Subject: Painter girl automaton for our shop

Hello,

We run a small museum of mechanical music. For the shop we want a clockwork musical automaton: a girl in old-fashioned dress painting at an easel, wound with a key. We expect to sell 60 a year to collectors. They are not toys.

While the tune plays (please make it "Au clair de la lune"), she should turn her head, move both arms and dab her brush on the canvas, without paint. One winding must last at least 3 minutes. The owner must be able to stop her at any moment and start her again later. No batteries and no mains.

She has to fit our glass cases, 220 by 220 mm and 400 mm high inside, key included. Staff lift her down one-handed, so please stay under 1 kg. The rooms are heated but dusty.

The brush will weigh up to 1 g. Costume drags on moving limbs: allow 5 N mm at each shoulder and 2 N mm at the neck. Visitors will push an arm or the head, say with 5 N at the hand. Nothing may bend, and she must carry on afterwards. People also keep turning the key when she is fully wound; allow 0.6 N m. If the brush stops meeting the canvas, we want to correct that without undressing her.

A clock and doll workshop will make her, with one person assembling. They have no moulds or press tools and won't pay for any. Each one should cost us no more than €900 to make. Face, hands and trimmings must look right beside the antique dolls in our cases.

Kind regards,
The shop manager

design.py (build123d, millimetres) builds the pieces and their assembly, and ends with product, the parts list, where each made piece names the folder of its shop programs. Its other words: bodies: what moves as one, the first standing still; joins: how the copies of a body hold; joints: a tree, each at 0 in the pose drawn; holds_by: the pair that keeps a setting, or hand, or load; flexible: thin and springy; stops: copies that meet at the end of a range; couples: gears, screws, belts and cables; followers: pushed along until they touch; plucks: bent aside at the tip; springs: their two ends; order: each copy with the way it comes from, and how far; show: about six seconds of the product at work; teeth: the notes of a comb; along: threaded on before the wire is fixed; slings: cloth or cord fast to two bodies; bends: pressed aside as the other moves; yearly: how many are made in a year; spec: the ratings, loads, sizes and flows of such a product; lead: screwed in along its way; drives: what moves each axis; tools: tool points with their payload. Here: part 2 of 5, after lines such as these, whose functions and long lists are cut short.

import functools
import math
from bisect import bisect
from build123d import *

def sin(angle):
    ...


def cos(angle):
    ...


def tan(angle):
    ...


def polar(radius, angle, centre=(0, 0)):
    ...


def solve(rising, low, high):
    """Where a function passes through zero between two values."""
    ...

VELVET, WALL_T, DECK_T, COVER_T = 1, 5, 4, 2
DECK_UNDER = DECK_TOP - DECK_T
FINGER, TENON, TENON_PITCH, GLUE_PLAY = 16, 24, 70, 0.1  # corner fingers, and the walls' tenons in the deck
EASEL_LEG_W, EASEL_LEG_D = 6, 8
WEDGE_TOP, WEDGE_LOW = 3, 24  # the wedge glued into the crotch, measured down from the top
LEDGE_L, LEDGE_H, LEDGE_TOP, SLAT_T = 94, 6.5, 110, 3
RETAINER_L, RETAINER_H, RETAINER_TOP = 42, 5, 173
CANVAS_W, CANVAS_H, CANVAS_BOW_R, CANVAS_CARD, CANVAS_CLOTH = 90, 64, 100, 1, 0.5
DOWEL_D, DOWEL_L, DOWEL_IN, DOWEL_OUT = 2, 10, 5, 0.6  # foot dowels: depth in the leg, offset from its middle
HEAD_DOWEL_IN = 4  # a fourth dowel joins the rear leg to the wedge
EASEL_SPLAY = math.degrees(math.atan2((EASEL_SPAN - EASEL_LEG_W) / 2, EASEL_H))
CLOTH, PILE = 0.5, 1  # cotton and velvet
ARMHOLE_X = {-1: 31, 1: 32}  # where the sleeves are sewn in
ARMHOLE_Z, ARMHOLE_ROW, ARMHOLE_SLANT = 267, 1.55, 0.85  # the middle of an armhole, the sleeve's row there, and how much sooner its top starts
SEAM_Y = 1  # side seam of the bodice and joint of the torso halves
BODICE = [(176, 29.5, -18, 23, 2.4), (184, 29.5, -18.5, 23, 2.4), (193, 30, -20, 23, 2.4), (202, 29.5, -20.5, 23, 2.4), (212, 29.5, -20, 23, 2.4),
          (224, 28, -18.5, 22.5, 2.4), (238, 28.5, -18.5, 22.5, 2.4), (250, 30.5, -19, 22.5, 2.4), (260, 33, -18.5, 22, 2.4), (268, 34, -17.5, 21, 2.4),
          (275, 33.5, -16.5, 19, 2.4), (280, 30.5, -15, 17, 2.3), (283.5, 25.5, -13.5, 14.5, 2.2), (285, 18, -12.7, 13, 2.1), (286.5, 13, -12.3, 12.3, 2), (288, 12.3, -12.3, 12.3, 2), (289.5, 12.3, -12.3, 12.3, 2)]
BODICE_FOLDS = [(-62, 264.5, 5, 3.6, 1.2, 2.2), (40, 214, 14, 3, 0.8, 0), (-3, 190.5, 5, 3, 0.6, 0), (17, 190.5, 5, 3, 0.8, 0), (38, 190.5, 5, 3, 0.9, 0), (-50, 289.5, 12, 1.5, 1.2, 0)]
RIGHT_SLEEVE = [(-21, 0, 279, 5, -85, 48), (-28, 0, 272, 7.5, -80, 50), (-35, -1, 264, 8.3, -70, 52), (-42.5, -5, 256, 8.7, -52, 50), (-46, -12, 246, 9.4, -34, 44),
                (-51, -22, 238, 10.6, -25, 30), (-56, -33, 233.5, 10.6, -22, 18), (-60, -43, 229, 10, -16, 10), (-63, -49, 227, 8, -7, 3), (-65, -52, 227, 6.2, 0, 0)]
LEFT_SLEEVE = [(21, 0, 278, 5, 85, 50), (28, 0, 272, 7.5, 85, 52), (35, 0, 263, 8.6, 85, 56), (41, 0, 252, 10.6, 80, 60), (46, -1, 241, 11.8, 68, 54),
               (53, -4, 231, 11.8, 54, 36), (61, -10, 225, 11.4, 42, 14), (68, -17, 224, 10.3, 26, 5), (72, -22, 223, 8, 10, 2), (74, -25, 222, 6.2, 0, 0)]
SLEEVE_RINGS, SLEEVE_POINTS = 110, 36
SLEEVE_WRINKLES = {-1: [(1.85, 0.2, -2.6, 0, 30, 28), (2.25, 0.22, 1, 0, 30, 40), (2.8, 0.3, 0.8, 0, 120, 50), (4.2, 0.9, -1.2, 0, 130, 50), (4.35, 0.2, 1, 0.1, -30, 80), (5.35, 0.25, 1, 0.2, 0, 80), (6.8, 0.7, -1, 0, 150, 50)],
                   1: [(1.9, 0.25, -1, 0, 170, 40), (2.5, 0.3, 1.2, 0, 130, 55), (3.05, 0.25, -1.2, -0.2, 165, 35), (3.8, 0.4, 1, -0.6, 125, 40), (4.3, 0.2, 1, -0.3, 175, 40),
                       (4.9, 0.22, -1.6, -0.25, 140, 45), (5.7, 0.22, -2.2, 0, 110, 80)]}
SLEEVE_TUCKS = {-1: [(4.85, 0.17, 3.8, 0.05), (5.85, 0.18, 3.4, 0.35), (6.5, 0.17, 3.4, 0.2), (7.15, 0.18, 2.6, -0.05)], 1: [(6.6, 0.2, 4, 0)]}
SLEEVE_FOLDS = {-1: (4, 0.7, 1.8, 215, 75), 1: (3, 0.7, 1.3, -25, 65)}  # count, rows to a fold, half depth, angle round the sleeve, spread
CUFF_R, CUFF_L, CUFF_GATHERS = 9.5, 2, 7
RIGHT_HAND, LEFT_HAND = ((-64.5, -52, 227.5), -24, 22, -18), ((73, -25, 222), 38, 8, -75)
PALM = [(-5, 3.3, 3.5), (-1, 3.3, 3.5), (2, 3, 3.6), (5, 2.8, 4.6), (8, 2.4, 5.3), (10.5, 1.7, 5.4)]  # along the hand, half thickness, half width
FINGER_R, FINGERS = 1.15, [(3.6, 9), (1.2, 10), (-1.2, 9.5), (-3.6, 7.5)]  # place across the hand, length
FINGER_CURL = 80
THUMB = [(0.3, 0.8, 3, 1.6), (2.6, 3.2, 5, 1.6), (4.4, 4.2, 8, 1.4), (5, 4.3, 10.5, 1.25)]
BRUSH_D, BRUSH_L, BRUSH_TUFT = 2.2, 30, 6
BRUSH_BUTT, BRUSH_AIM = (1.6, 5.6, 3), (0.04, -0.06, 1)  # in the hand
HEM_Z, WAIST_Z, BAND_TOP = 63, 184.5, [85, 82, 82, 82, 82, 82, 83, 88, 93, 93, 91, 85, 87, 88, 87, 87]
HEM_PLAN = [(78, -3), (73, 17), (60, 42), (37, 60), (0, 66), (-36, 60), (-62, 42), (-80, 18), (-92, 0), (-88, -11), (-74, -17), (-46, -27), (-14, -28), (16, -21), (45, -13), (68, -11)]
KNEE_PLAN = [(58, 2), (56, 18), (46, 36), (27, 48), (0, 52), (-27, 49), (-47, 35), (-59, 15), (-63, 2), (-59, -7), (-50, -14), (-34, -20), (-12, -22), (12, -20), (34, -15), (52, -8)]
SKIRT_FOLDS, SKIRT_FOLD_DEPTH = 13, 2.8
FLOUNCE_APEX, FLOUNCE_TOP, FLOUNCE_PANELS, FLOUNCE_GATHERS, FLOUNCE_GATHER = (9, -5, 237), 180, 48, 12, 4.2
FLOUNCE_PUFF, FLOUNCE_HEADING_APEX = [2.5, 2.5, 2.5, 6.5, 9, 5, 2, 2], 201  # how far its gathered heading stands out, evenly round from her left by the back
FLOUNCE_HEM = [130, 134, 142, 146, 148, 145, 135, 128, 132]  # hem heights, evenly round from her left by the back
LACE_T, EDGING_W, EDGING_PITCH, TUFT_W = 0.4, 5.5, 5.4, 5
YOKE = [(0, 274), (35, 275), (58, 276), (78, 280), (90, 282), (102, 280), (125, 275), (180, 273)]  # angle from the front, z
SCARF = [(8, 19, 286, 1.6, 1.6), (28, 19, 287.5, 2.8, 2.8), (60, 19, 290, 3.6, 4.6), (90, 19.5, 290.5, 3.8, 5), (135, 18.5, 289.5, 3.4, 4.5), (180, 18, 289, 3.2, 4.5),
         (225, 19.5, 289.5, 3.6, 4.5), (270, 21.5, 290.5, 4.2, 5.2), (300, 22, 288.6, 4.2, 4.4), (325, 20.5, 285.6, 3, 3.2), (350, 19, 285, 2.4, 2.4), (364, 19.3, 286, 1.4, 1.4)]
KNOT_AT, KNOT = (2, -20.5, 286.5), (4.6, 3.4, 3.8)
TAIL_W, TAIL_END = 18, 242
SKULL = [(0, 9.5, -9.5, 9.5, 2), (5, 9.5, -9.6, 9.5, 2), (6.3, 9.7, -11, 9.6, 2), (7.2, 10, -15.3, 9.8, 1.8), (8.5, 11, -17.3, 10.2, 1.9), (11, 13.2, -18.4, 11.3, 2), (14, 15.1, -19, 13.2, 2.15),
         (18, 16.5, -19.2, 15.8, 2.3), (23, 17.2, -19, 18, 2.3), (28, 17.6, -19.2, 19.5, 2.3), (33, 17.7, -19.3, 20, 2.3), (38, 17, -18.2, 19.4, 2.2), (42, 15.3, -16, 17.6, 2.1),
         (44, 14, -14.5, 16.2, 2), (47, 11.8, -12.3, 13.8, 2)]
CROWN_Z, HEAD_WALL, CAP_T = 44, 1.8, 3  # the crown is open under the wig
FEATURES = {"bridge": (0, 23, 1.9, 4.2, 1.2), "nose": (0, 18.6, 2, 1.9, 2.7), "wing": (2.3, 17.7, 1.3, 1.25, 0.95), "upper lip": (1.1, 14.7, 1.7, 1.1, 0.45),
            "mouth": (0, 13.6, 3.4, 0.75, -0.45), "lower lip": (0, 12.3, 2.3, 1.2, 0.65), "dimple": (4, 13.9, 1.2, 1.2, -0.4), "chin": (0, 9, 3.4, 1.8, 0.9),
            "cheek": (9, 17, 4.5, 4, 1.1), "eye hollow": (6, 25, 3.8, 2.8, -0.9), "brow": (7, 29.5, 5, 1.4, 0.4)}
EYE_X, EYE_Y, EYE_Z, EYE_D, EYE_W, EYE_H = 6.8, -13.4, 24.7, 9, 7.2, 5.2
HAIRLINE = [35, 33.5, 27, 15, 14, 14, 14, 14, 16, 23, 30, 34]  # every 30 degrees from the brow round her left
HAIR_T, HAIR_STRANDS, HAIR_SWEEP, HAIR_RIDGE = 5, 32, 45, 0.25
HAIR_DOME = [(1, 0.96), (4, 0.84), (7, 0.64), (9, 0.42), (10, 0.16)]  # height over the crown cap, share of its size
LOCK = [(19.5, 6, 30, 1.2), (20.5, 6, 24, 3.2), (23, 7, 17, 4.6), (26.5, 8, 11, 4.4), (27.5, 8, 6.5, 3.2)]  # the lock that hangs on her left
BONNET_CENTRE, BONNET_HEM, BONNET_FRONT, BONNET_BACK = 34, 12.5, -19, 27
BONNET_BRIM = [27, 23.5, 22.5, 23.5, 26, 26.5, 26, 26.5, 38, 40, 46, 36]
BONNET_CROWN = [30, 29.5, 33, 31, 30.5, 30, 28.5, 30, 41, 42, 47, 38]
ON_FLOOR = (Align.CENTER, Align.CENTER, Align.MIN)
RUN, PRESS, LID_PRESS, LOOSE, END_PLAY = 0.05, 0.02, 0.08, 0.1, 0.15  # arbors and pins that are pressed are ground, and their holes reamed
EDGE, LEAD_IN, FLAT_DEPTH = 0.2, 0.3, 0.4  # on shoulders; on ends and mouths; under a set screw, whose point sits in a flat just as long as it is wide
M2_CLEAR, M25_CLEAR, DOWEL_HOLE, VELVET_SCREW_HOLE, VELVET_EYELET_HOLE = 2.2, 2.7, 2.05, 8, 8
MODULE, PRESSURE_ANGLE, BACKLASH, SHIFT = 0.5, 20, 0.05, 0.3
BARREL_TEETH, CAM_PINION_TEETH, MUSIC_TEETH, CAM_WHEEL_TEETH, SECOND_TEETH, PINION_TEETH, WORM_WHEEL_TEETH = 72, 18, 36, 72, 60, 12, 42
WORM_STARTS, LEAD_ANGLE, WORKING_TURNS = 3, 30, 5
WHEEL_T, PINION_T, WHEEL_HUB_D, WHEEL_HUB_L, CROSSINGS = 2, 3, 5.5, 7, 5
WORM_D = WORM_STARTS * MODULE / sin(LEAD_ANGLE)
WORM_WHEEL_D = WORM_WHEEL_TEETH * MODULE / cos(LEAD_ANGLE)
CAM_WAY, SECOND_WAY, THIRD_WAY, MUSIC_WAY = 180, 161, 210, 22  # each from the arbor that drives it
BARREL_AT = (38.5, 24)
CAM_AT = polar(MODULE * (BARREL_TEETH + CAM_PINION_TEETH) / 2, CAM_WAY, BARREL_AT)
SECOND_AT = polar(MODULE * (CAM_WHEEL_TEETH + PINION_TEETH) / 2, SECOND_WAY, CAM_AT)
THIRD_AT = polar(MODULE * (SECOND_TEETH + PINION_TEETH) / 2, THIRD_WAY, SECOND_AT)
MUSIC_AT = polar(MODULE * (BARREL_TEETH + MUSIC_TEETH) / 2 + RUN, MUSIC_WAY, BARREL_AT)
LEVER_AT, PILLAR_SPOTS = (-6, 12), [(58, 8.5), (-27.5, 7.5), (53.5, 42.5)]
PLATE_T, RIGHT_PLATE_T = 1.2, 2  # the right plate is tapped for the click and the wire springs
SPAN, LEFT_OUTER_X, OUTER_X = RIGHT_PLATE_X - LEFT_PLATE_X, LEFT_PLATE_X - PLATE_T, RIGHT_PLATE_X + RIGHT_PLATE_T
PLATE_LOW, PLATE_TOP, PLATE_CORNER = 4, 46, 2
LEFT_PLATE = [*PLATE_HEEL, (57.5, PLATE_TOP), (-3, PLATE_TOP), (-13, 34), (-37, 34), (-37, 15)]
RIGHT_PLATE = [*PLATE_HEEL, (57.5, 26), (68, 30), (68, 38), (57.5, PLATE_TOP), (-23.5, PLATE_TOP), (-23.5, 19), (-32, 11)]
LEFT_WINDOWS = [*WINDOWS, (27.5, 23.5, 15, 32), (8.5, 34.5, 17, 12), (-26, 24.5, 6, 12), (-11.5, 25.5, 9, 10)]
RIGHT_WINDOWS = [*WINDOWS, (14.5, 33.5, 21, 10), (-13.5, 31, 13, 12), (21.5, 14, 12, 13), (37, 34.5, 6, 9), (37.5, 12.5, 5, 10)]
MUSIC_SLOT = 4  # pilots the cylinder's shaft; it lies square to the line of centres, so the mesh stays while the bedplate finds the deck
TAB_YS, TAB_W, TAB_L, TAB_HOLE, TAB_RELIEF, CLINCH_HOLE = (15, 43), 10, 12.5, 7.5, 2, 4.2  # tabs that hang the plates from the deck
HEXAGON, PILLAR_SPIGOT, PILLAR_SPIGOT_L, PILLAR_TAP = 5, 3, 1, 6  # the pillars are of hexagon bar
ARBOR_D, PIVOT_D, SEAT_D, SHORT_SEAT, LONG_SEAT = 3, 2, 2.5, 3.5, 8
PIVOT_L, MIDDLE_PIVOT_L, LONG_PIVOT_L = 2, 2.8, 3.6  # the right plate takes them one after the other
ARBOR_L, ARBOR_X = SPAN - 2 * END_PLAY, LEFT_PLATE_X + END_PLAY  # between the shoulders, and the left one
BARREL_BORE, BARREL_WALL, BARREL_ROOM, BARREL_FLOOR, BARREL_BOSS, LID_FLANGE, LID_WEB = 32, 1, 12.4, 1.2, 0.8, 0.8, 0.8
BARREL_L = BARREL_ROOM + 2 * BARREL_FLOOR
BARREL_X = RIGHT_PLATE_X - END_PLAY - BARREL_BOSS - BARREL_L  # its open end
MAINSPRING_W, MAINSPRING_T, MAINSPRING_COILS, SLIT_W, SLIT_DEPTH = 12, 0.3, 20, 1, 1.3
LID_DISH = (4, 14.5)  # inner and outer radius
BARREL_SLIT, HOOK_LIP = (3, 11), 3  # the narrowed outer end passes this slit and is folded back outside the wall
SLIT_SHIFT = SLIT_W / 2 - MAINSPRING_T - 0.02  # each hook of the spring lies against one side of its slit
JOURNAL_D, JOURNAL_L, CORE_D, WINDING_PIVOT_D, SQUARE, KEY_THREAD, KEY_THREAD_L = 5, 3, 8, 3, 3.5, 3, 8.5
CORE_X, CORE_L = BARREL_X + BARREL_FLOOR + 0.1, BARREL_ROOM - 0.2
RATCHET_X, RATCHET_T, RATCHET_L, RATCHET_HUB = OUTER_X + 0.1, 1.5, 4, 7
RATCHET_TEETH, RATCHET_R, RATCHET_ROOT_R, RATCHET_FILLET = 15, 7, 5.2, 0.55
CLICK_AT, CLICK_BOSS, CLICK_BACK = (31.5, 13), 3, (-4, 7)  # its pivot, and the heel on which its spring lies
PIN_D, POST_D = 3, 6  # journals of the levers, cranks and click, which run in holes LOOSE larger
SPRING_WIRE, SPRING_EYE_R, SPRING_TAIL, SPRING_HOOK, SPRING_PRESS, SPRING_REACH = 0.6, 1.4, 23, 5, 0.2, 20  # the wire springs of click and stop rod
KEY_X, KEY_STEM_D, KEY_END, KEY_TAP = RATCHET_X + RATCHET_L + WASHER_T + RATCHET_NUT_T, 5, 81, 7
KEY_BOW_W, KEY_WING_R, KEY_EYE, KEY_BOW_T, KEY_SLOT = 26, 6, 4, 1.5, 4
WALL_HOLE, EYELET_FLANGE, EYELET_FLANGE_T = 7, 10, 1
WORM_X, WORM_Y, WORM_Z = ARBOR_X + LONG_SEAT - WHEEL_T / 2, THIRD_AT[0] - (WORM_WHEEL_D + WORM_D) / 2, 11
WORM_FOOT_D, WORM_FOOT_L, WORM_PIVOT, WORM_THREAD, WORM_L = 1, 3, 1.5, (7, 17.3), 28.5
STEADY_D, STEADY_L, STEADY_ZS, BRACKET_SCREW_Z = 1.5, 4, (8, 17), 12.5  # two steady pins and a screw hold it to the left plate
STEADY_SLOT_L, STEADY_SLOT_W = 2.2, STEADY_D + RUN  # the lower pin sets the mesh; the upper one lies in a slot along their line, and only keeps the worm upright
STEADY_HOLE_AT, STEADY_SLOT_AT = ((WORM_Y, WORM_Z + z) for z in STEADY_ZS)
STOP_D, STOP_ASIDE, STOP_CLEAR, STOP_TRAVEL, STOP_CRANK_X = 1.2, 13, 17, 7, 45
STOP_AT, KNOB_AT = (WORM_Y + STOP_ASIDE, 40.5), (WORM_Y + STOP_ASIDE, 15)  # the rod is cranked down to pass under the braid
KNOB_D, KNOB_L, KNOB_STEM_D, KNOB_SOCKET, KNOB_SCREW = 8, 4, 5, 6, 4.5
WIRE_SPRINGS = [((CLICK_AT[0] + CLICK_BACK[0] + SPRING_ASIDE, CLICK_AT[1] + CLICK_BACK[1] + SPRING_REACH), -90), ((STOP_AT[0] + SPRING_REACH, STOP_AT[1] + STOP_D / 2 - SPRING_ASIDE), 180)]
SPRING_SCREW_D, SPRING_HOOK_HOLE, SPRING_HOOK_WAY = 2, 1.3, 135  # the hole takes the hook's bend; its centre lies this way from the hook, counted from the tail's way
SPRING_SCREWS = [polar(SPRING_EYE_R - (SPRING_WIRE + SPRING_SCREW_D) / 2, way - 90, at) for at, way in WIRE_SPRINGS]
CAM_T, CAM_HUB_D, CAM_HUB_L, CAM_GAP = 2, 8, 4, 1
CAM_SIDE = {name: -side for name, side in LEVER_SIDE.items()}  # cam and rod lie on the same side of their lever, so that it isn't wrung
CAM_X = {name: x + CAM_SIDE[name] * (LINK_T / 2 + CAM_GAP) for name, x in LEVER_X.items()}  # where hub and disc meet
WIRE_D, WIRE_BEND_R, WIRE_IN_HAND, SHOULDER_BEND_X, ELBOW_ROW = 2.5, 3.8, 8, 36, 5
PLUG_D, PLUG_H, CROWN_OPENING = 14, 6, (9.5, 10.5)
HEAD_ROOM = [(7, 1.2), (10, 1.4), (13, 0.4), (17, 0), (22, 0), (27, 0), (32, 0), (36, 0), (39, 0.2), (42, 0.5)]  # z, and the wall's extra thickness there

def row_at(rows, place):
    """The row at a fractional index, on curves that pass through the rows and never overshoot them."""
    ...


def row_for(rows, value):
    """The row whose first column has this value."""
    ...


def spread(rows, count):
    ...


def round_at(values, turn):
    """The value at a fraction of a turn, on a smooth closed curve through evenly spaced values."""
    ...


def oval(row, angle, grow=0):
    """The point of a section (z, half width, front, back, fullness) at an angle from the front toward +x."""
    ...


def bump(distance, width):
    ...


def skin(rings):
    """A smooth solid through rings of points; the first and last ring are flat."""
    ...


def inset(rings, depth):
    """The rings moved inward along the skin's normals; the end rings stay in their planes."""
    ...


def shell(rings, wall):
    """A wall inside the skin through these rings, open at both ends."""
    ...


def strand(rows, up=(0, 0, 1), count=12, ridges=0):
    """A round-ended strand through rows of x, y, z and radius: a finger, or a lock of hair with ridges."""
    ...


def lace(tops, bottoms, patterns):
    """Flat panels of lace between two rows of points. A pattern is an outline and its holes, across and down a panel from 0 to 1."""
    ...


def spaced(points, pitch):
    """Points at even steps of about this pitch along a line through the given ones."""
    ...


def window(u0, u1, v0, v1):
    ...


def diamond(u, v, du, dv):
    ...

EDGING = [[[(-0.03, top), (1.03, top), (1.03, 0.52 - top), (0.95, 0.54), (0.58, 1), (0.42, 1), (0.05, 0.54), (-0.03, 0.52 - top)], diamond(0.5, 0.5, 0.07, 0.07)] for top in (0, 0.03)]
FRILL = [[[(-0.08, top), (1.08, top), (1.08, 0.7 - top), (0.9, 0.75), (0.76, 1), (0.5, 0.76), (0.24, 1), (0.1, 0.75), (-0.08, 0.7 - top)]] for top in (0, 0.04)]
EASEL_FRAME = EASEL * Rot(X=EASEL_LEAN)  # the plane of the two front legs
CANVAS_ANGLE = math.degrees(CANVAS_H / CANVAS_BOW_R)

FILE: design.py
def make_easel_wedge():
    """Its z = 0 is the top of the easel."""
    with BuildPart() as wedge:
        with BuildSketch(Plane.XZ):
            Polygon(*((side * depth * tan(EASEL_SPLAY), -depth) for side, depth in ((-1, WEDGE_TOP), (-1, WEDGE_LOW), (1, WEDGE_LOW), (1, WEDGE_TOP))), align=None)
        extrude(amount=EASEL_LEG_D / 2, both=True)
        with Locations((0, 0, -WEDGE_LOW)):
            Cylinder(DOWEL_HOLE / 2, DOWEL_L - HEAD_DOWEL_IN + 0.5, align=ON_FLOOR, mode=Mode.SUBTRACT)
    return wedge.part


def make_easel_ledge():
    with BuildPart() as ledge:
        Box(LEDGE_L, SLAT_T, LEDGE_H)
    return ledge.part


def make_easel_retainer():
    with BuildPart() as retainer:
        Box(RETAINER_L, SLAT_T, RETAINER_H)
    return retainer.part


def bowed_panel(radius, thickness):
    """A panel bowed about x, which starts in the plane y = 0."""
    with BuildPart() as panel:
        with BuildSketch(Plane.XZ):
            with Locations((0, -radius)):
                Rectangle(CANVAS_W, thickness, align=(Align.CENTER, Align.MAX))
        revolve(axis=Axis.X, revolution_arc=CANVAS_ANGLE)
    return panel.part


def make_canvas():
    return bowed_panel(CANVAS_BOW_R + CANVAS_CLOTH, CANVAS_CARD)


def make_canvas_backing():
    return bowed_panel(CANVAS_BOW_R, CANVAS_CLOTH)


def canvas_place():
    """The canvas stands on the ledge, and its top edge lies on the face of the retainer."""
    chord = 2 * CANVAS_BOW_R * sin(CANVAS_ANGLE / 2)
    tilt = math.degrees(math.asin((SLAT_T - 0.3) / chord))
    return EASEL_FRAME * Pos(0, EASEL_LEG_D / 2 + 0.3, LEDGE_TOP + (CANVAS_CARD + CANVAS_CLOTH) * sin(CANVAS_ANGLE / 2 + tilt)) * Rot(X=90 - CANVAS_ANGLE / 2 - tilt) * Pos(0, 0, CANVAS_BOW_R)


# ---- Costume: bodice, skirt and petticoat are front and back panels, each damped over a block, trimmed, and sewn to the other down the sides.
@functools.cache
def bodice_rings():
    rings = []
    for row in spread(BODICE, 97):
        angles = range(-180, 180, 5)
        folds = [sum(h * bump(a - at - slant * (row[0] - z), wide) * bump(row[0] - z, high) for at, z, wide, high, h, slant in BODICE_FOLDS) for a in angles]
        rings.append([oval(row, a, fold) for a, fold in zip(angles, folds)])
    return rings


def body_half(rings, wall, keep, armholes=None):
    """The front (Keep.TOP) or the back of a shell."""
    with BuildPart() as half:
        add(shell(rings, wall))
        split(bisect_by=Plane.XZ.offset(-SEAM_Y), keep=keep)
        for side, x in (armholes or {}).items():
            split(bisect_by=Plane((side * x, 0, 0), z_dir=(-side, 0, 0)))
    return half.part


def make_bodice_front():
    return body_half(bodice_rings(), CLOTH, Keep.TOP, ARMHOLE_X)


def make_bodice_back():
    return body_half(bodice_rings(), CLOTH, Keep.BOTTOM, ARMHOLE_X)


def facing(heading, dip):
    return Vector(sin(heading) * cos(dip), -cos(heading) * cos(dip), -sin(dip))


def sleeve_point(side, row, angle, grow=0):
    """A point of the smooth sleeve, or so far outside it."""
    x, y, z, radius, heading, dip = row_at(LEFT_SLEEVE if side > 0 else RIGHT_SLEEVE, row)
    u, v = polar(radius + grow, angle)
    across = Vector(cos(heading), sin(heading), 0)
    return Vector(x, y, z) + across * u + facing(heading, dip).cross(across) * v


def armhole_point(side, angle):
    """Where the bodice ends at an armhole."""
    def at(share):
        return Vector(side * ARMHOLE_X[side], side * 0.7 * share * cos(angle), ARMHOLE_Z + share * sin(angle))

    def outside(share):
        point = at(share)
        return math.hypot(point.X, point.Y) - math.hypot(*tuple(oval(row_for(BODICE, point.Z), math.degrees(math.atan2(point.X, -point.Y))))[:2])

    return at(solve(outside, 0, 18))


def sleeve_rows():
    last = len(RIGHT_SLEEVE) - 1
    return [ARMHOLE_ROW + (last - ARMHOLE_ROW) * j / (SLEEVE_RINGS - 1) for j in range(SLEEVE_RINGS)]


@functools.cache
def sleeve_rings(side):
    """From the armhole to the cuff. The rings start upright on the seam, and are square to the arm from the elbow on."""
    count, pitch, height, back, reach = SLEEVE_FOLDS[side]
    lines = []
    for angle in (360 * k / SLEEVE_POINTS - 90 for k in range(SLEEVE_POINTS)):
        def off(where):
            return (angle - where + 180) % 360 - 180

        early, line = ARMHOLE_SLANT * sin(angle), []
        seam = armhole_point(side, angle) - sleeve_point(side, ARMHOLE_ROW - early, angle)
        for row in sleeve_rows():
            down = row - ARMHOLE_ROW
            fold = height * math.exp(-((off(back) / reach) ** 4)) * (cos(360 * min(down / pitch, count)) - 1)
            wrinkle = sum(h * bump(row - at - slant * cos(angle), wide) * bump(off(where), far) for at, wide, h, slant, where, far in SLEEVE_WRINKLES[side])
            tuck = sum(depth * bump(row - at - slant * cos(angle), wide) for at, wide, depth, slant in SLEEVE_TUCKS[side])
            gather = 0.45 * bump(row - 7.8, 0.7) * cos(6 * angle)
            point = sleeve_point(side, row - early * max(1 - down / 4, 0) ** 2, angle, fold + wrinkle * math.tanh(8 * down) - tuck + gather) + seam * bump(down, 1.3)
            line.append(Vector(side * max(side * point.X, ARMHOLE_X[side] + math.tanh(6 * down)), point.Y, point.Z))
        lines.append(line)
    return [list(ring) for ring in zip(*lines)]


def sleeve(side):
    with BuildPart() as cloth:
        add(shell(sleeve_rings(side), CLOTH))
    return cloth.part


def make_right_sleeve():
    return sleeve(-1)


def make_left_sleeve():
    return sleeve(1)


def make_cuff_lace():
    """A gathered frill about z, sewn to the end of a sleeve."""
    count, root = 2 * CUFF_GATHERS, RIGHT_SLEEVE[-1][3] - CLOTH
    angles = [360 * k / count for k in range(count + 1)]
    with BuildPart() as cuff:
        with BuildSketch():
            Circle(root + 1)
            Circle(root - 0.1, mode=Mode.SUBTRACT)
        extrude(amount=1.2)
        add(lace([Vector(*polar(root + 0.2, a), 0.6) for a in angles], [Vector(*polar(CUFF_R, a), CUFF_L + (-1) ** k * 0.6) for k, a in enumerate(angles)], FRILL))
    return cuff.part


def make_yoke_lace():
    """A ruche that runs across the chest, over both shoulders and round the back."""
    line = [oval(row_for(BODICE, row_for(YOKE, abs(a))[1]), a, 0.9) for a in range(-180, 181, 4)]
    tops = spaced(line, 4)
    bottoms = []
    for k, top in enumerate(tops):
        angle = math.degrees(math.atan2(top.X, -top.Y))
        slope = oval(row_for(BODICE, top.Z - 2), angle, 0.9) - top
        bottoms.append(top + slope.normalized() * (5.5 - abs(sin(angle)) ** 8 * 2.5) + Vector(sin(angle) * 0.3, -cos(angle), abs(sin(angle)) ** 4 * 2.2) * (1.3 + 0.6 * (-1) ** k))
    with BuildPart() as ruche:
        add(lace(tops, bottoms, FRILL))
    return ruche.part


def plan_at(plan, turn):
    return Vector(*(round_at(column, turn) for column in zip(*plan)))


@functools.cache
def skirt_rings():
    """A stiff band stands on the hem; above it the velvet slumps inward and rises in folds to the waist."""
    count, lines = 104, []
    for k in range(count):
        turn = k / count
        hem, knee, top = plan_at(HEM_PLAN, turn), plan_at(KNEE_PLAN, turn), round_at(BAND_TOP, turn)
        angle = math.degrees(math.atan2(knee.X, -knee.Y))
        waist = oval(BODICE[1], angle, PILE + 0.05)
        waist = Vector(waist.X, waist.Y)
        normal = Vector(0, 0, 1).cross(plan_at(HEM_PLAN, turn + 0.01) - plan_at(HEM_PLAN, turn - 0.01)).normalized()
        inward = normal * math.tanh(max((knee - hem).dot(normal), 0) / 10)
        fold = knee.normalized() * SKIRT_FOLD_DEPTH * (sin(360 * SKIRT_FOLDS * turn + 70 * sin(720 * turn)) - 1) / 2
        slump = hem + inward * 5
        stations = [(hem, HEM_Z), (hem, HEM_Z + 7), (hem, HEM_Z + 14), (hem, top - 4), (hem + inward * 0.8, top - 1), (hem + inward * 2.8, top + 2 * (1 - inward.length)), (slump, top + 4 * (1 - inward.length)),
                    (slump + (knee - slump) * 0.5 + fold, top + 8 - 4 * inward.length), (knee + fold * 2, top + 15), (knee + (waist - knee) * 0.08 + fold * 2, 124),
                    (knee + (waist - knee) * 0.35 + fold * 1.5, 145), (knee + (waist - knee) * 0.75 + fold * 0.5, 164), (waist, 177), (waist, WAIST_Z)]
        lines.append([Vector(*row) for row in spread([(p.X, p.Y, z) for p, z in stations], 40)])
    return [list(ring) for ring in zip(*lines)]


def make_skirt_front():
    return body_half(skirt_rings(), PILE, Keep.TOP)


def make_skirt_back():
    return body_half(skirt_rings(), PILE, Keep.BOTTOM)


def make_hem_lace():
    line = [plan_at(HEM_PLAN, k / 208) for k in range(209)]
    outside = [p + (line[(k + 1) % 208] - line[(k - 1) % 208]).cross(Vector(0, 0, 1)).normalized() * 0.3 for k, p in enumerate(line)]
    tops = [p + Vector(0, 0, HEM_Z + 2) for p in spaced(outside, EDGING_PITCH)]
    with BuildPart() as edging:
        add(lace(tops, [p + Vector(p.X, p.Y).normalized() * 0.6 - Vector(0, 0, EDGING_W) for p in tops], EDGING))
    return edging.part


def flounce_pattern(panel):
    """One of the four panels of a repeat: a close heading, net with a sprig, a waved ladder, and fans over a scalloped edge."""
    def wave(u):
        return cos(90 * (panel + u) - 180)

    def ladder(u):
        return 0.72 - 0.05 * wave(u)

    top = 0.006 * (panel % 2)
    outline = [(-0.04, top), (1.04, top), (1.04, 0.96 + 0.02 * wave(1) - top), (0.62, 0.965 + 0.02 * wave(0.6)), (0.5, 0.995 + 0.02 * wave(0.5)), (0.38, 0.965 + 0.02 * wave(0.4)), (-0.04, 0.96 + 0.02 * wave(0) - top)]
    holes = [diamond(0.5, 0.11, 0.16, 0.025)]
    for row in range(9):
        v = 0.22 + 0.052 * row
        for u in ((0.5,), (0.25, 0.75))[row % 2]:
            if v < ladder(u) - 0.07 and abs(panel + u - 2 - 1.1 * sin(60 * row)) > 0.6 and abs(panel + u - 2) < 1.7:
                holes.append(diamond(u, v, 0.16, 0.024))
    for u in (0.25, 0.75):
        holes.append(window(u - 0.04, u + 0.04, ladder(u), ladder(u) + 0.05))
    holes.append([(0.36, ladder(0.5) + 0.13), (0.64, ladder(0.5) + 0.13), (0.5 + (1.5 - panel) * 0.15, 0.91 + 0.02 * wave(0.5))])
    return [outline, *holes]


def make_flounce():
    """Gathered cotton lace, bought by the metre."""
    apex, waist, seams, tops, bottoms = Vector(FLOUNCE_APEX), [FLOUNCE_TOP, *BODICE[1][1:]], [], [], []
    for k in range(FLOUNCE_PANELS + 1):
        turn = k / FLOUNCE_PANELS
        gather = FLOUNCE_GATHER * abs(sin(180 * FLOUNCE_GATHERS * turn + 25 * sin(720 * turn))) ** 0.8
        top, seam = oval(waist, 90 + 360 * turn, PILE + round_at(FLOUNCE_PUFF, turn) + gather), oval(waist, 90 + 360 * turn, PILE + 0.1)
        seams.append(seam + Vector(0, 0, (FLOUNCE_HEADING_APEX - FLOUNCE_TOP) * (top - seam).length / math.hypot(top.X, top.Y)))
        tops.append(top)
        bottoms.append(apex + (top - apex) * ((apex.Z - round_at(FLOUNCE_HEM, turn)) / (apex.Z - FLOUNCE_TOP)))
    with BuildPart() as flounce:
        add(lace(tops, bottoms, [flounce_pattern(panel) for panel in range(4)]))
        add(lace(seams, tops, [[window(-0.04, 1.04, top, 1.04 + top)] for top in (0, 0.02)]))
    return flounce.part


def scarf_tail(shift, front, end):
    """One end of the ribbon, which spreads from the knot and hangs in shallow pleats."""
    net = [[(-0.06, 0), (1.06, 0.004), (1.06, 0.99), (0.5, 1), (-0.06, 0.985)], *(diamond(0.5 + 0.12 * (-1) ** k, 0.3 + 0.055 * k, 0.22, 0.02) for k in range(13) if k % 5 != 3)]
    count, tops, bottoms = 5, [], []
    for k in range(count + 1):
        across, pleat = k / count - 0.5, 0.5 * (-1) ** k
        tops.append(Vector(KNOT_AT[0] - 1.5 + shift + across * TAIL_W * 0.8, front + pleat, KNOT_AT[2] - 0.5 - 9 * across ** 2))
        bottoms.append(Vector(KNOT_AT[0] + shift + across * TAIL_W, front + pleat - 0.5, end))
    return lace(tops, bottoms, [net])


def make_neck_scarf():
    """Black lace ribbon, rolled round the neck and knotted at the throat."""
    rings = []
    for j, (angle, radius, z, thick, high) in enumerate(spread(SCARF, 34)):
        ring = [(1 + 0.12 * sin(4 * a + 22 * j), a) for a in range(0, 360, 18)]
        rings.append([Vector(*polar(radius + thick * f * cos(a), angle - 90), z + high * f * sin(a)) for f, a in ring])
    knot = [[Vector(KNOT_AT) + Vector(KNOT[0] * sin(b), *(half * cos(b) * (1 + 0.07 * cos(7 * b)) * f(a) for half, f in zip(KNOT[1:], (cos, sin)))) for a in range(0, 360, 30)] for b in range(-78, 79, 13)]
    with BuildPart() as scarf:
        add(skin(knot))
        add(skin(rings))
        add(scarf_tail(-1.5, KNOT_AT[1] - 1.2, TAIL_END + 1))
        add(scarf_tail(1.5, KNOT_AT[1] - 2.9, TAIL_END))
    return scarf.part


# ---- Head and hands: slip-cast bisque, bought fired and painted from the doll trade
FACE_ANGLES = [a - 38 * sin(a) for a in (360 * k / 96 - 180 for k in range(96))]


def face_point(row, angle):
    point = oval(row, angle)
    relief = sum(h * bump(point.Z - z, high) * sum(bump(point.X - at, wide) for at in {x, -x}) for x, z, wide, high, h in FEATURES.values())
    return point - Vector(0, relief * (point.Y < 0), 0)


def make_head():
    levels = [*(0.6 * k for k in range(11)), 6.3, 6.55, 6.75, 6.95, *(7.2 + 0.6 * k for k in range(22)), *range(21, 32), 33, 35, 37, 39, 41, 42.5, CROWN_Z]
    room = [[oval(row_for(SKULL, z), a, -HEAD_WALL - extra) for a in range(0, 360, 15)] for z, extra in HEAD_ROOM]
    with BuildPart() as head:
        add(skin([[face_point(row, a) for a in FACE_ANGLES] for row in (row_for(SKULL, z) for z in levels)]))
        add(skin(room), mode=Mode.SUBTRACT)
        Cylinder(PLUG_D / 2 + GLUE_PLAY, 2 * PLUG_H + 2, mode=Mode.SUBTRACT)
        with BuildSketch(Plane.XY.offset(CROWN_Z)):
            Ellipse(*CROWN_OPENING)
        extrude(amount=-2 * HEAD_WALL, mode=Mode.SUBTRACT)
        with Locations((-EYE_X, EYE_Y, EYE_Z), (EYE_X, EYE_Y, EYE_Z)):
            Sphere(EYE_D / 2 + 0.05, mode=Mode.SUBTRACT)
        with BuildSketch(Plane.XZ.offset(-EYE_Y)):
            with Locations((-EYE_X, EYE_Z), (EYE_X, EYE_Z)):
                Ellipse(EYE_W / 2, EYE_H / 2)
        extrude(amount=EYE_D, mode=Mode.SUBTRACT)
    return head.part


def make_eye():
    with BuildPart() as eye:
        Sphere(EYE_D / 2)
    return eye.part


def make_crown_cap():
    with BuildPart() as cap:
        with BuildSketch():
            Ellipse(SKULL[-1][1], -SKULL[-1][2])
        extrude(amount=CAP_T)
    return cap.part


def make_wig():
    """Mohair on a cloth cap, with the fringe swept to her right."""
    top, count, rings = SKULL[-1][0], 4 * HAIR_STRANDS, []
    rows = [row_for(SKULL, z) for z in range(12, top + 1)]
    rows += [[top + rise, *(size * f for size in SKULL[-1][1:4]), 2] for rise, f in spread(HAIR_DOME, 12)]
    for row in rows:
        ring = []
        for k in range(count):
            angle = 360 * k / count + HAIR_SWEEP * max(row[0] - 28, 0) / 20
            grown = 1 - math.exp(-(row[0] - round_at(HAIRLINE, angle / 360)) / 2.2)
            ridge = HAIR_RIDGE * sin(90 * k) * (1 + 0.5 * sin(17.5 * k))
            depth = (HAIR_T + ridge) * min(row[1] / SKULL[-1][1], 1) * (1 + (0.7 - 0.9 * bump((angle + 130) % 360 - 180, 45)) * min(max(row[0] - 33, 0) / 14, 1))
            ring.append(oval(row, angle, max(depth * grown, -2.5)))
        rings.append(ring)
    scalp = [[oval(row_for(SKULL, z), a, 0.15) for a in range(0, 360, 10)] for z in (*range(11, top - 1, 2), top + 0.05)]
    with BuildPart() as wig:
        add(skin(rings))
        add(strand(LOCK, up=(0, 1, 0), ridges=9))
        add(skin(scalp), mode=Mode.SUBTRACT)
    return wig.part


def bonnet_ring(y, crown, size=1, grow=0):
    """A section of the bonnet, from the brim's outline (crown = 0) to the crown's (1)."""
    turns = [k / 48 - 0.25 for k in range(48)]
    radii = [(round_at(BONNET_BRIM, t) * (1 - crown) + round_at(BONNET_CROWN, t) * crown) * size + grow for t in turns]
    return [Vector(r * cos(360 * t), y, BONNET_CENTRE + r * sin(360 * t)) for r, t in zip(radii, turns)]


@functools.cache
def bonnet_rings():
    rows = [(BONNET_FRONT, 0, 1), (-13, 0.42, 1), (-6, 0.82, 1), (2, 1, 1), (10, 1, 0.99), (17, 1, 0.94), (22.5, 1, 0.84), (25.8, 1, 0.68), (BONNET_BACK, 1, 0.5)]
    return [bonnet_ring(*row) for row in spread(rows, 25)]


def make_bonnet():
    """A hood with a flat back, open to the face and the neck."""
    rings = bonnet_rings()
    with BuildPart() as bonnet:
        add(skin(rings))
        add(skin(bonnet_block()), mode=Mode.SUBTRACT)
        split(bisect_by=Plane.XY.offset(BONNET_HEM))
    return bonnet.part


def bonnet_block():
    """The inside of the bonnet, run on past the brim."""
    rings = inset(bonnet_rings(), PILE)[:-1]
    rings[-1] = [Vector(p.X, BONNET_BACK - PILE, p.Z) for p in rings[-1]]
    return [[p - Vector(0, 2, 0) for p in rings[0]], *rings]


def make_bonnet_lace():
    """An edging round the brim, folded into a tuft at each end."""
    brim = [p for p in bonnet_ring(BONNET_FRONT - LACE_T / 2, 0, grow=0.4) if p.Z > BONNET_HEM - 1]
    tops = spaced(brim, EDGING_PITCH * 0.9)
    inward = [(Vector(0, p.Y, BONNET_CENTRE) - p).normalized() for p in tops]
    with BuildPart() as edging:
        add(lace(tops, [p + w * (3 + 1.8 * w.Z ** 2) - Vector(0, 1.2 + 0.2 * (k % 2), 0) for k, (p, w) in enumerate(zip(tops, inward))], EDGING))
        for end, last in ((tops[0], tops[1]), (tops[-1], tops[-2])):
            pleats = [last + Vector(-math.copysign(TUFT_W * k / 3, end.X), -0.1 - 0.5 * k - 1.2 * (k % 2), 1 - 0.5 * k) for k in range(4)]
            add(lace(pleats, [p + (end - last) * 1.2 - Vector(0, 0.6, 0) for p in pleats], FRILL))
    return edging.part

def hand(side):
    """Wrist on the origin, fingers along z and curling toward the palm, thumb toward +y."""
    with BuildPart() as part:
        add(skin([[oval((z, thick, -wide, wide, 2 + max(z, 0) / 4), a) for a in range(0, 360, 15)] for z, thick, wide in spread(PALM, 11)]))
        for across, length in FINGERS:
            bend = length / math.radians(FINGER_CURL)
            joints = [(-side * bend * (1 - cos(a)), across, PALM[-1][0] + bend * sin(a), FINGER_R * (1 - a / 600)) for a in range(-10, FINGER_CURL + 1, 15)]
            add(strand(joints, up=(0, 1, 0), count=7))
        add(strand([(-side * x, y, z, r) for x, y, z, r in THUMB], up=(0, 1, 0), count=8))
        with Locations((0, 0, PALM[0][0])):
            Cylinder(WIRE_D / 2 + GLUE_PLAY, WIRE_IN_HAND + 0.5, align=ON_FLOOR, mode=Mode.SUBTRACT)
        if side < 0:
            with Locations(Plane(BRUSH_BUTT, z_dir=BRUSH_AIM)):
                Cylinder(BRUSH_D / 2 + 0.03, BRUSH_L, align=ON_FLOOR, mode=Mode.SUBTRACT)
    return part.part


def make_right_hand():
    return hand(-1)


def make_left_hand():
    return hand(1)


def wrist_place(side):
    """Where a hand stands, from the neck axis."""
    wrist, heading, dip, roll = LEFT_HAND if side > 0 else RIGHT_HAND
    return Plane(wrist, x_dir=(cos(heading), sin(heading), 0), z_dir=facing(heading, dip)).location * Rot(Z=-side * roll)


def cuff_place(side):
    return Plane((LEFT_SLEEVE if side > 0 else RIGHT_SLEEVE)[-1][:3], x_dir=(1, 0, 0), z_dir=(0, -1, 0)).location


BRUSH = [(0, 0), (BRUSH_D / 2, 0), (BRUSH_D / 2, BRUSH_L - BRUSH_TUFT), (0.4, BRUSH_L), (0, BRUSH_L)]  # the hair tuft is turned with the stick


def make_brush():
    return turned(BRUSH)


# ---- Turned pieces and gears
def turned(profile):
    """A piece turned about z, from its half section of (radius, z)."""
    with BuildPart() as part:
        with BuildSketch(Plane.XZ):
            Polygon(*profile, align=None)
        revolve(axis=Axis.Z)
    return part.part


def stepped(steps, bore=0, edge=EDGE):
    """The half section of a shaft or bush from z = 0, by its steps of (diameter, length). Its shoulders are broken; its ends, and the mouths of its bore, have a lead-in where there is room."""
    first, last = (LEAD_IN * (d - bore > 5 * LEAD_IN and length > 2 * LEAD_IN) for d, length in (steps[0], steps[-1]))
    points, z = [(bore / 2, first), (bore / 2 + first, 0)] if bore and first else [(bore / 2, 0)], 0
    for k, (d, length) in enumerate(steps):
        before, after = (steps[j][0] if 0 <= j < len(steps) else 0 for j in (k - 1, k + 1))
        low, high = max(edge, first * (before == 0)), max(edge, last * (after == 0))
        points += [(d / 2 - low, z), (d / 2, z + low)] if d - before > 2.4 * edge else [(d / 2, z)]
        z += length
        points += [(d / 2, z - high), (d / 2 - high, z)] if d - after > 2.4 * edge else [(d / 2, z)]
    return points + ([(bore / 2 + last, z), (bore / 2, z - last)] if bore and last else [(bore / 2, z)])


def length_of(profile):
    return max(z for _, z in profile)


def mouths(part, bore):
    """The edges at both ends of a bore."""
    return [edge for edge in part.edges().filter_by(GeomType.CIRCLE) if abs(edge.radius - bore / 2) < 0.001 and edge.is_closed]


def from_hexagon(profile):
    """A piece turned from hexagon bar, with a flat on +y."""
    with BuildPart() as part:
        with BuildSketch():
            RegularPolygon(HEXAGON / 2, 6, major_radius=False)
        extrude(amount=length_of(profile))
        add(turned(profile), mode=Mode.INTERSECT)
    return part.part


def screw_flat(diameter, screw, z, angle):
    """The room of the flat in which a set screw sits on a shaft along z."""
    return block(diameter / 2 - FLAT_DEPTH, diameter, -diameter, diameter, z - (screw + LOOSE) / 2, z + (screw + LOOSE) / 2).rotate(Axis.Z, angle)


def tip_radius(teeth, shift=0, helix=0):
    return MODULE * (teeth / cos(helix) / 2 + 1 + shift)


def gear_sketch(teeth, shift=0, helix=0):
    """Involute teeth, the first one on +x."""
    pitch, pressure = MODULE * teeth / cos(helix) / 2, math.atan(tan(PRESSURE_ANGLE) / cos(helix))
    base, tip = pitch * math.cos(pressure), tip_radius(teeth, shift, helix)
    root = tip - 2.25 * MODULE
    half = (math.pi / 2 + 2 * shift * tan(PRESSURE_ANGLE)) / teeth - BACKLASH / 2 / pitch + math.tan(pressure) - pressure
    start, edges = max(base, root), []
    flank = [(r, math.degrees(half - math.tan(math.acos(base / r)) + math.acos(base / r))) for r in (start, (start + tip) / 2, tip)]
    for k in range(teeth):
        turn = 360 * k / teeth
        up, down = ([polar(r, turn + side * a) for r, a in flank[::-side]] for side in (-1, 1))
        feet = polar(root, turn - flank[0][1]), polar(root, turn + flank[0][1])
        edges += [Edge.make_three_point_arc(*arc) for arc in (up, (up[-1], polar(tip, turn), down[0]), down, (feet[1], polar(root, turn + 180 / teeth), polar(root, turn + 360 / teeth - flank[0][1])))]
        if start > root:
            edges += [Edge.make_line(feet[0], up[0]), Edge.make_line(down[-1], feet[1])]
    return Face(Wire(edges))


def crossing(teeth):
    """The circle on which a wheel's lightening holes lie, and their diameter."""
    return round(MODULE * teeth * 0.28, 1), round(MODULE * teeth * 0.54) / 2


def wheel(teeth, shift=0, width=WHEEL_T, hub=None, bore=SEAT_D, crossed=False):
    """Teeth from z = 0 to the width; a hub (diameter, whole length) stands above them."""
    with BuildPart() as gear:
        extrude(gear_sketch(teeth, shift), width)
        if hub:
            Cylinder(hub[0] / 2, hub[1], align=ON_FLOOR)
        Hole(bore / 2)
        chamfer(mouths(gear, bore), LEAD_IN)
        if crossed:
            with PolarLocations(crossing(teeth)[0], CROSSINGS):
                Hole(crossing(teeth)[1] / 2)
    return gear.part


def side_hole(diameter, z, angle=0, start=0, length=20):
    """A hole square to z, from this radius outward."""
    return Solid.make_cylinder(diameter / 2, length, Plane((*polar(start, angle), z), z_dir=(cos(angle), sin(angle), 0)))


def sunk_hole(diameter, depth, mouth=None):
    """The room of a hole that goes down from z = 0, with a countersunk mouth."""
    sink = (mouth - diameter) / 2 if mouth else LEAD_IN
    return turned([(0, 0), (0, -depth), (diameter / 2, -depth), (diameter / 2, -sink), (diameter / 2 + sink, 0)])


def bent_wire(points, radii, diameter):
    """Round wire along straight runs through the points, with bends of these centre-line radii."""
    points, edges = [Vector(p) for p in points], []
    start = points[0]
    for a, b, c, radius in zip(points, points[1:], points[2:], radii):
        come, go = (b - a).normalized(), (c - b).normalized()
        back = radius * tan(come.get_angle(go) / 2)
        if (b - come * back - start).length > 0.001:
            edges.append(Edge.make_line(start, b - come * back))
        edges.append(Edge.make_tangent_arc(b - come * back, come, b + go * back))
        start = b + go * back
    with BuildPart() as wire:
        with BuildSketch(Plane(points[0], z_dir=points[1] - points[0])):
            Circle(diameter / 2)
        sweep(path=Wire([*edges, Edge.make_line(start, points[-1])]))
    return wire.part


def bend_sketch(centre, radius, thickness, corner):
    """The section of a square bend: the quarter of a ring that lies toward this corner."""
    with BuildSketch() as quarter:
        with Locations(centre):
            Circle(radius + thickness)
            Circle(radius, mode=Mode.SUBTRACT)
            Rectangle(radius + thickness, radius + thickness, align=tuple(Align.MIN if way > 0 else Align.MAX for way in corner), mode=Mode.INTERSECT)
    return quarter.sketch


def block(x0, x1, y0, y1, z0, z1):
    return Solid.make_box(abs(x1 - x0), abs(y1 - y0), abs(z1 - z0), Plane((min(x0, x1), min(y0, y1), min(z0, z1))))


# ---- Motor frame: a plate's x and y are the product's y and z
def hook_hole_at(at, way):
    hook = polar(SPRING_EYE_R, way + 90, polar(SPRING_HOOK, way, at))
    return polar((SPRING_HOOK_HOLE - SPRING_WIRE) / 2, way + SPRING_HOOK_WAY, hook)


# Holes of the plates: place, diameter, and how each is finished. Those that are sunk have a lead-in on the inner face.
SHAFT_HOLES = [*((at, PIVOT_D, "ream") for at in (CAM_AT, SECOND_AT, THIRD_AT)), *((at, PILLAR_SPIGOT, "ream") for at in PILLAR_SPOTS), (LEVER_AT, PIN_D + LOOSE, "drill")]
LEFT_PLATE_HOLES = [*SHAFT_HOLES, (BARREL_AT, WINDING_PIVOT_D, "ream"), ((WORM_Y, WORM_Z + BRACKET_SCREW_Z), M2_CLEAR, "drill"), (STEADY_HOLE_AT, STEADY_D + PRESS, "ream")]
RIGHT_PLATE_SUNK = [*SHAFT_HOLES, (BARREL_AT, JOURNAL_D, "ream"), (STOP_AT, STOP_D + LOOSE, "drill")]
RIGHT_PLATE_HOLES = [(CLICK_AT, 2, "tap"), *((at, SPRING_SCREW_D, "tap") for at in SPRING_SCREWS), *((hook_hole_at(*spring), SPRING_HOOK_HOLE, "drill") for spring in WIRE_SPRINGS)]


def tab_start(thickness):
    """The tabs are bent to an inner radius of one thickness."""
    return DECK_UNDER - 2 * thickness


def plate_sketch(outline, windows, thickness):
    """The flat of a plate, up to where its tabs start to bend."""
    with BuildSketch() as flat:
        Polygon(*outline, align=None)
        fillet(flat.vertices(), PLATE_CORNER)
        for y, z, width, height in windows:
            with Locations((y, z)):
                RectangleRounded(width, height, PLATE_CORNER, mode=Mode.SUBTRACT)
        with Locations(*((y, tab_start(thickness)) for y in TAB_YS)):
            Rectangle(TAB_W, TAB_L, align=(Align.CENTER, Align.MIN), mode=Mode.SUBTRACT)
        with Locations(*((y + side * (TAB_W + TAB_RELIEF) / 2, tab_start(thickness) - 0.8) for y in TAB_YS for side in (-1, 1))):
            Rectangle(TAB_RELIEF, TAB_L, align=(Align.CENTER, Align.MIN), mode=Mode.SUBTRACT)
    return flat.sketch


def left_plate_sketch():
    return plate_sketch(LEFT_PLATE, LEFT_WINDOWS, PLATE_T)


def right_plate_sketch():
    with BuildSketch() as flat:
        add(plate_sketch(RIGHT_PLATE, RIGHT_WINDOWS, RIGHT_PLATE_T))
        with Locations(MUSIC_AT):
            SlotOverall(MUSIC_SLOT, ARBOR_D + LOOSE, rotation=MUSIC_WAY + 90, mode=Mode.SUBTRACT)
    return flat.sketch


def motor_plate(sketch, thickness, holes, sunk=()):
    with BuildPart() as plate:
        extrude(sketch, thickness)
        for y in TAB_YS:
            extrude(Plane.YZ.offset(y) * bend_sketch((tab_start(thickness), -thickness), thickness, thickness, (1, 1)), TAB_W / 2, both=True)
            add(block(y - TAB_W / 2, y + TAB_W / 2, DECK_UNDER - thickness, DECK_UNDER, thickness - TAB_L, -thickness))
            with Locations(Plane((y, DECK_UNDER, thickness - TAB_HOLE), z_dir=(0, 1, 0))):
                Hole(CLINCH_HOLE / 2, 2 * thickness)  # for a self-clinching nut M2.5
        for at, diameter, _ in holes:
            with Locations((*at, thickness)):
                Hole(diameter / 2, thickness)
        for at, diameter, _ in sunk:
            with Locations(Plane((*at, 0), z_dir=(0, 0, -1))):
                add(sunk_hole(diameter, thickness), mode=Mode.SUBTRACT)
    return plate.part


def steady_slot_sketch():
    with BuildSketch() as slot:
        with Locations(STEADY_SLOT_AT):
            SlotOverall(STEADY_SLOT_L, STEADY_SLOT_W, rotation=90)
    return slot.sketch


def make_left_plate():
    with BuildPart() as plate:
        add(motor_plate(left_plate_sketch(), PLATE_T, LEFT_PLATE_HOLES))
        extrude(steady_slot_sketch(), PLATE_T, mode=Mode.SUBTRACT)
    return plate.part


def make_right_plate():
    return motor_plate(right_plate_sketch(), RIGHT_PLATE_T, RIGHT_PLATE_HOLES, RIGHT_PLATE_SUNK)


HEXAGON_D = 5.8  # just over its corners
PILLAR = stepped([(PILLAR_SPIGOT - RUN, PILLAR_SPIGOT_L), (HEXAGON_D, SPAN), (PILLAR_SPIGOT - RUN, PILLAR_SPIGOT_L)])
PILLAR_L = length_of(PILLAR)


def make_pillar():
    with BuildPart() as pillar:
        add(from_hexagon(PILLAR))
        with Locations((0, 0, 0), (0, 0, PILLAR_L)):
            Cylinder(2 / 2, 2 * PILLAR_TAP, mode=Mode.SUBTRACT)  # M2
    return pillar.part


# ---- Going barrel and winding work
BARREL_BLANK = [(JOURNAL_D / 2, BARREL_L - BARREL_FLOOR), (BARREL_BORE / 2, BARREL_L - BARREL_FLOOR), (BARREL_BORE / 2, 0.3), (BARREL_BORE / 2 + 0.3, 0), (BARREL_BORE / 2 + BARREL_WALL, 0),
                (BARREL_BORE / 2 + BARREL_WALL, BARREL_L), (CORE_D / 2, BARREL_L), (CORE_D / 2, BARREL_L + BARREL_BOSS), (JOURNAL_D / 2, BARREL_L + BARREL_BOSS)]


def make_barrel():
    """A cup with the great wheel round its floor, and a slit for the spring's outer hook."""
    with BuildPart() as barrel:
        with BuildSketch(Plane.XY.offset(BARREL_L - WHEEL_T)):
            add(gear_sketch(BARREL_TEETH))
            Circle((BARREL_BORE + BARREL_WALL) / 2, mode=Mode.SUBTRACT)
        extrude(amount=WHEEL_T)
        add(turned(BARREL_BLANK))
        with BuildSketch(Plane.YZ.offset(BARREL_BORE / 2 - 1)):
            with Locations((SLIT_SHIFT, sum(BARREL_SLIT) / 2)):
                SlotOverall(BARREL_SLIT[1] - BARREL_SLIT[0], SLIT_W, rotation=90)
        extrude(amount=BARREL_WALL + 2, mode=Mode.SUBTRACT)
    return barrel.part


BARREL_LID = stepped([(BARREL_BORE + 2 * BARREL_WALL, LID_FLANGE), (BARREL_BORE + LID_PRESS, BARREL_FLOOR)], JOURNAL_D)


def make_barrel_lid():
    with BuildPart() as lid:
        add(turned(BARREL_LID))
        with BuildSketch():
            Circle(LID_DISH[1])
            Circle(LID_DISH[0], mode=Mode.SUBTRACT)
        extrude(amount=LID_FLANGE + BARREL_FLOOR - LID_WEB, mode=Mode.SUBTRACT)
    return lid.part


def make_mainspring():
    """Half wound, with a bent hook at each end."""
    first, last = CORE_D / 2 + 0.2, BARREL_BORE / 2 - 0.2
    crossings = [(-1) ** k * (first + (last - first) * k / (2 * MAINSPRING_COILS)) for k in range(2 * MAINSPRING_COILS + 1)]
    sides = []
    for out in (-MAINSPRING_T / 2, MAINSPRING_T / 2):
        xs = [x + math.copysign(1, x) * out for x in crossings]
        sides.append([Edge.make_three_point_arc((a, 0), ((a + b) / 2, (a - b) / 2), (b, 0)) for a, b in zip(xs, xs[1:])])
    ends = [Edge.make_line((x - MAINSPRING_T / 2, 0), (x + MAINSPRING_T / 2, 0)) for x in (first, last)]
    outside, neck = BARREL_BORE / 2 + BARREL_WALL + 0.02, [z + way * (SLIT_W / 2 + LOOSE) - (CORE_X + LOOSE - BARREL_X) for z, way in zip(BARREL_SLIT, (1, -1))]
    with BuildPart() as spring:
        extrude(Face(Wire(sides[0] + sides[1] + ends)), MAINSPRING_W, dir=(0, 0, 1))
        add(block(CORE_D / 2 - SLIT_DEPTH + 0.2, first, 0, MAINSPRING_T, 0, MAINSPRING_W))
        add([block(last, outside, -MAINSPRING_T, 0, *neck), block(outside, outside + MAINSPRING_T, -HOOK_LIP, 0, *neck)])
    return spring.part


WINDING_X = ARBOR_X - PIVOT_L  # where the winding arbor starts
SQUARE_L = RATCHET_L - 0.5
WINDING_ARBOR = stepped([(WINDING_PIVOT_D - RUN, PIVOT_L), (WINDING_PIVOT_D + 1, CORE_X - ARBOR_X - JOURNAL_L), (JOURNAL_D - RUN, JOURNAL_L), (CORE_D, CORE_L), (JOURNAL_D - RUN, RATCHET_X + SQUARE_L - CORE_X - CORE_L), (KEY_THREAD, KEY_THREAD_L)])


def make_winding_arbor():
    with BuildPart() as arbor:
        add(turned(WINDING_ARBOR))
        with BuildSketch(Plane.XY.offset(RATCHET_X - WINDING_X)):
            Circle(CORE_D)
            Rectangle(SQUARE - LOOSE, SQUARE - LOOSE, mode=Mode.SUBTRACT)
        extrude(amount=RATCHET_L, mode=Mode.SUBTRACT)
        add(block(CORE_D / 2 - SLIT_DEPTH, CORE_D, -SLIT_SHIFT - SLIT_W / 2, -SLIT_SHIFT + SLIT_W / 2, 0, length_of(WINDING_ARBOR)), mode=Mode.SUBTRACT)
    return arbor.part


def ratchet_sketch():
    """Each tooth climbs anticlockwise, then drops along a radius; one drop lies on -x."""
    with BuildSketch() as teeth:
        Polygon(*(polar(r, 180 + 360 * k / RATCHET_TEETH - lag) for k in range(RATCHET_TEETH) for r, lag in ((RATCHET_R, 3), (RATCHET_R, 0), (RATCHET_ROOT_R, 0))), align=None)
        fillet([v for v in teeth.vertices() if Vector(v).length < RATCHET_ROOT_R + 0.1], RATCHET_FILLET)
    return teeth.sketch


def make_ratchet():
    with BuildPart() as ratchet:
        extrude(ratchet_sketch(), RATCHET_T)
        Cylinder(RATCHET_HUB / 2, RATCHET_L, align=ON_FLOOR)
        Box(SQUARE, SQUARE, RATCHET_L, align=ON_FLOOR, mode=Mode.SUBTRACT)
    return ratchet.part


def click_nose():
    """The centre of the round nose, from the click's pivot: it lies in the root of a tooth."""
    u, v = polar(RATCHET_R, 360 / RATCHET_TEETH - 3)
    opening = math.degrees(math.atan2(v, u - RATCHET_ROOT_R))
    return BARREL_AT[0] - RATCHET_ROOT_R - RATCHET_FILLET / tan(opening / 2) - CLICK_AT[0], BARREL_AT[1] - RATCHET_FILLET - CLICK_AT[1]


def click_sketch():
    (x, y), nose = click_nose(), RATCHET_FILLET - 0.02
    with BuildSketch() as click:
        Polygon((-2, 0), (2, 0), (-0.6, y - 3.6), polar(nose, -35, (x, y)), (x, y + nose), (-2.2, y + nose), (-3, 8.5), (-3, 5.5), align=None)
        Circle(CLICK_BOSS)
        with Locations((x, y)):
            Circle(nose)
        with Locations((CLICK_BACK[0] + 1.6, CLICK_BACK[1])):
            Circle(1.6)
    return click.sketch


def make_click():
    with BuildPart() as click:
        extrude(click_sketch(), RATCHET_T)
        Hole((PIN_D + LOOSE) / 2)
    return click.part


CLICK_BUSH = stepped([(PIN_D, RATCHET_T + 2 * LOOSE)], 2.1, 0.1)


def make_click_bush():
    return turned(CLICK_BUSH)


# Wire spring: a hook in the plate, an eye under a screw, and a long tail along x
WIRE_SPRING = [(SPRING_HOOK, SPRING_EYE_R, 0.2 - RIGHT_PLATE_T), (SPRING_HOOK, SPRING_EYE_R, SPRING_WIRE / 2), (-SPRING_EYE_R, SPRING_EYE_R, SPRING_WIRE / 2),
               (-SPRING_EYE_R, -SPRING_EYE_R, SPRING_WIRE / 2), (SPRING_TAIL, -SPRING_EYE_R, SPRING_WIRE / 2)]
WIRE_SPRING_RADII = [1.5 * SPRING_WIRE, SPRING_EYE_R, SPRING_EYE_R]


def make_wire_spring():
    return bent_wire(WIRE_SPRING, WIRE_SPRING_RADII, SPRING_WIRE)


KEY_L = KEY_END - KEY_X
KEY_STEM = stepped([(KEY_STEM_D, KEY_L)])


def make_key_stem():
    with BuildPart() as stem:
        add(turned(KEY_STEM))
        Cylinder(KEY_THREAD / 2, KEY_TAP, align=ON_FLOOR, mode=Mode.SUBTRACT)
        with Locations((0, 0, KEY_L)):
            Box(2 * KEY_STEM_D, KEY_BOW_T + RUN, 2 * KEY_SLOT, mode=Mode.SUBTRACT)
    return stem.part


def key_bow_sketch():
    """Two round wings; its lower edge, on y = 0, seats in the stem's slot."""
    with BuildSketch() as bow:
        Rectangle(KEY_BOW_W - 2 * KEY_WING_R, KEY_WING_R + 1, align=(Align.CENTER, Align.MIN))
        with Locations(*((side * (KEY_BOW_W / 2 - KEY_WING_R), KEY_WING_R) for side in (-1, 1))):
            Circle(KEY_WING_R)
            Circle(KEY_EYE / 2, mode=Mode.SUBTRACT)
    return bow.sketch


def make_key_bow():
    with BuildPart() as bow:
        extrude(key_bow_sketch(), KEY_BOW_T)
    return bow.part


KEY_EYELET, STOP_EYELET = (stepped([(EYELET_FLANGE, EYELET_FLANGE_T), (WALL_HOLE - RUN, WALL_T + VELVET)], bore) for bore in (KEY_STEM_D + 0.4, KNOB_STEM_D + 0.2))


def make_key_eyelet():
    return turned(KEY_EYELET)


def make_stop_eyelet():
    return turned(STOP_EYELET)


# ---- Train and governor
def arbor_profile(seat, pivot):
    """Pivots at both ends, and behind each a seat for a wheel or pinion; those of the far end have these lengths."""
    return stepped([(PIVOT_D - RUN, PIVOT_L), (SEAT_D + PRESS, SHORT_SEAT), (ARBOR_D, ARBOR_L - SHORT_SEAT - seat), (SEAT_D + PRESS, seat), (PIVOT_D - RUN, pivot)], edge=0.1)


CAMSHAFT, TRAIN_ARBOR = arbor_profile(SHORT_SEAT, LONG_PIVOT_L), arbor_profile(LONG_SEAT, MIDDLE_PIVOT_L)
CAM_FLATS = [x - CAM_SIDE[name] * CAM_HUB_L / 2 - WINDING_X for name, x in CAM_X.items()]


def make_camshaft():
    """Three flats on -y place and time the cams."""
    with BuildPart() as shaft:
        add(turned(CAMSHAFT))
        add([screw_flat(ARBOR_D, 2, z, -90) for z in CAM_FLATS], mode=Mode.SUBTRACT)
    return shaft.part


def make_train_arbor():
    return turned(TRAIN_ARBOR)


def make_cam_pinion():
    return wheel(CAM_PINION_TEETH, width=PINION_T)


def make_cam_wheel():
    return wheel(CAM_WHEEL_TEETH, -SHIFT, crossed=True)


def make_train_pinion():
    return wheel(PINION_TEETH, SHIFT, PINION_T)


def make_second_wheel():
    return wheel(SECOND_TEETH, -SHIFT, hub=(WHEEL_HUB_D, WHEEL_HUB_L), crossed=True)


WORM_WHEEL_TWIST = math.degrees(WHEEL_T * tan(LEAD_ANGLE) / (WORM_WHEEL_D / 2))


def make_worm_wheel():
    with BuildPart() as gear:
        add(Solid.extrude_linear_with_rotation(gear_sketch(WORM_WHEEL_TEETH, helix=LEAD_ANGLE), (0, 0, 0), (0, 0, WHEEL_T), WORM_WHEEL_TWIST))
        Cylinder(WHEEL_HUB_D / 2, WHEEL_HUB_L, align=ON_FLOOR)
        Hole(SEAT_D / 2)
        chamfer(mouths(gear, SEAT_D), LEAD_IN)
        with PolarLocations(crossing(WORM_WHEEL_TEETH)[0], CROSSINGS):
            Hole(crossing(WORM_WHEEL_TEETH)[1] / 2)
    return gear.part


def make_music_gear():
    with BuildPart() as gear:
        add(wheel(MUSIC_TEETH, hub=(CAM_HUB_D, WHEEL_T + CAM_HUB_L), bore=ARBOR_D + RUN))
        add(side_hole(2, WHEEL_T + CAM_HUB_L / 2), mode=Mode.SUBTRACT)  # M2
    return gear.part


WORM_OD, WORM_ROOT = WORM_D + 2 * MODULE, WORM_D - 2.5 * MODULE
WORM = stepped([(WORM_FOOT_D, WORM_FOOT_L), (WORM_PIVOT, WORM_THREAD[0] - WORM_FOOT_L), (WORM_OD, WORM_THREAD[1] - WORM_THREAD[0]), (WORM_PIVOT, WORM_L - WORM_THREAD[1])], edge=0.35)
WORM_FLANK = tan(PRESSURE_ANGLE) / cos(LEAD_ANGLE)
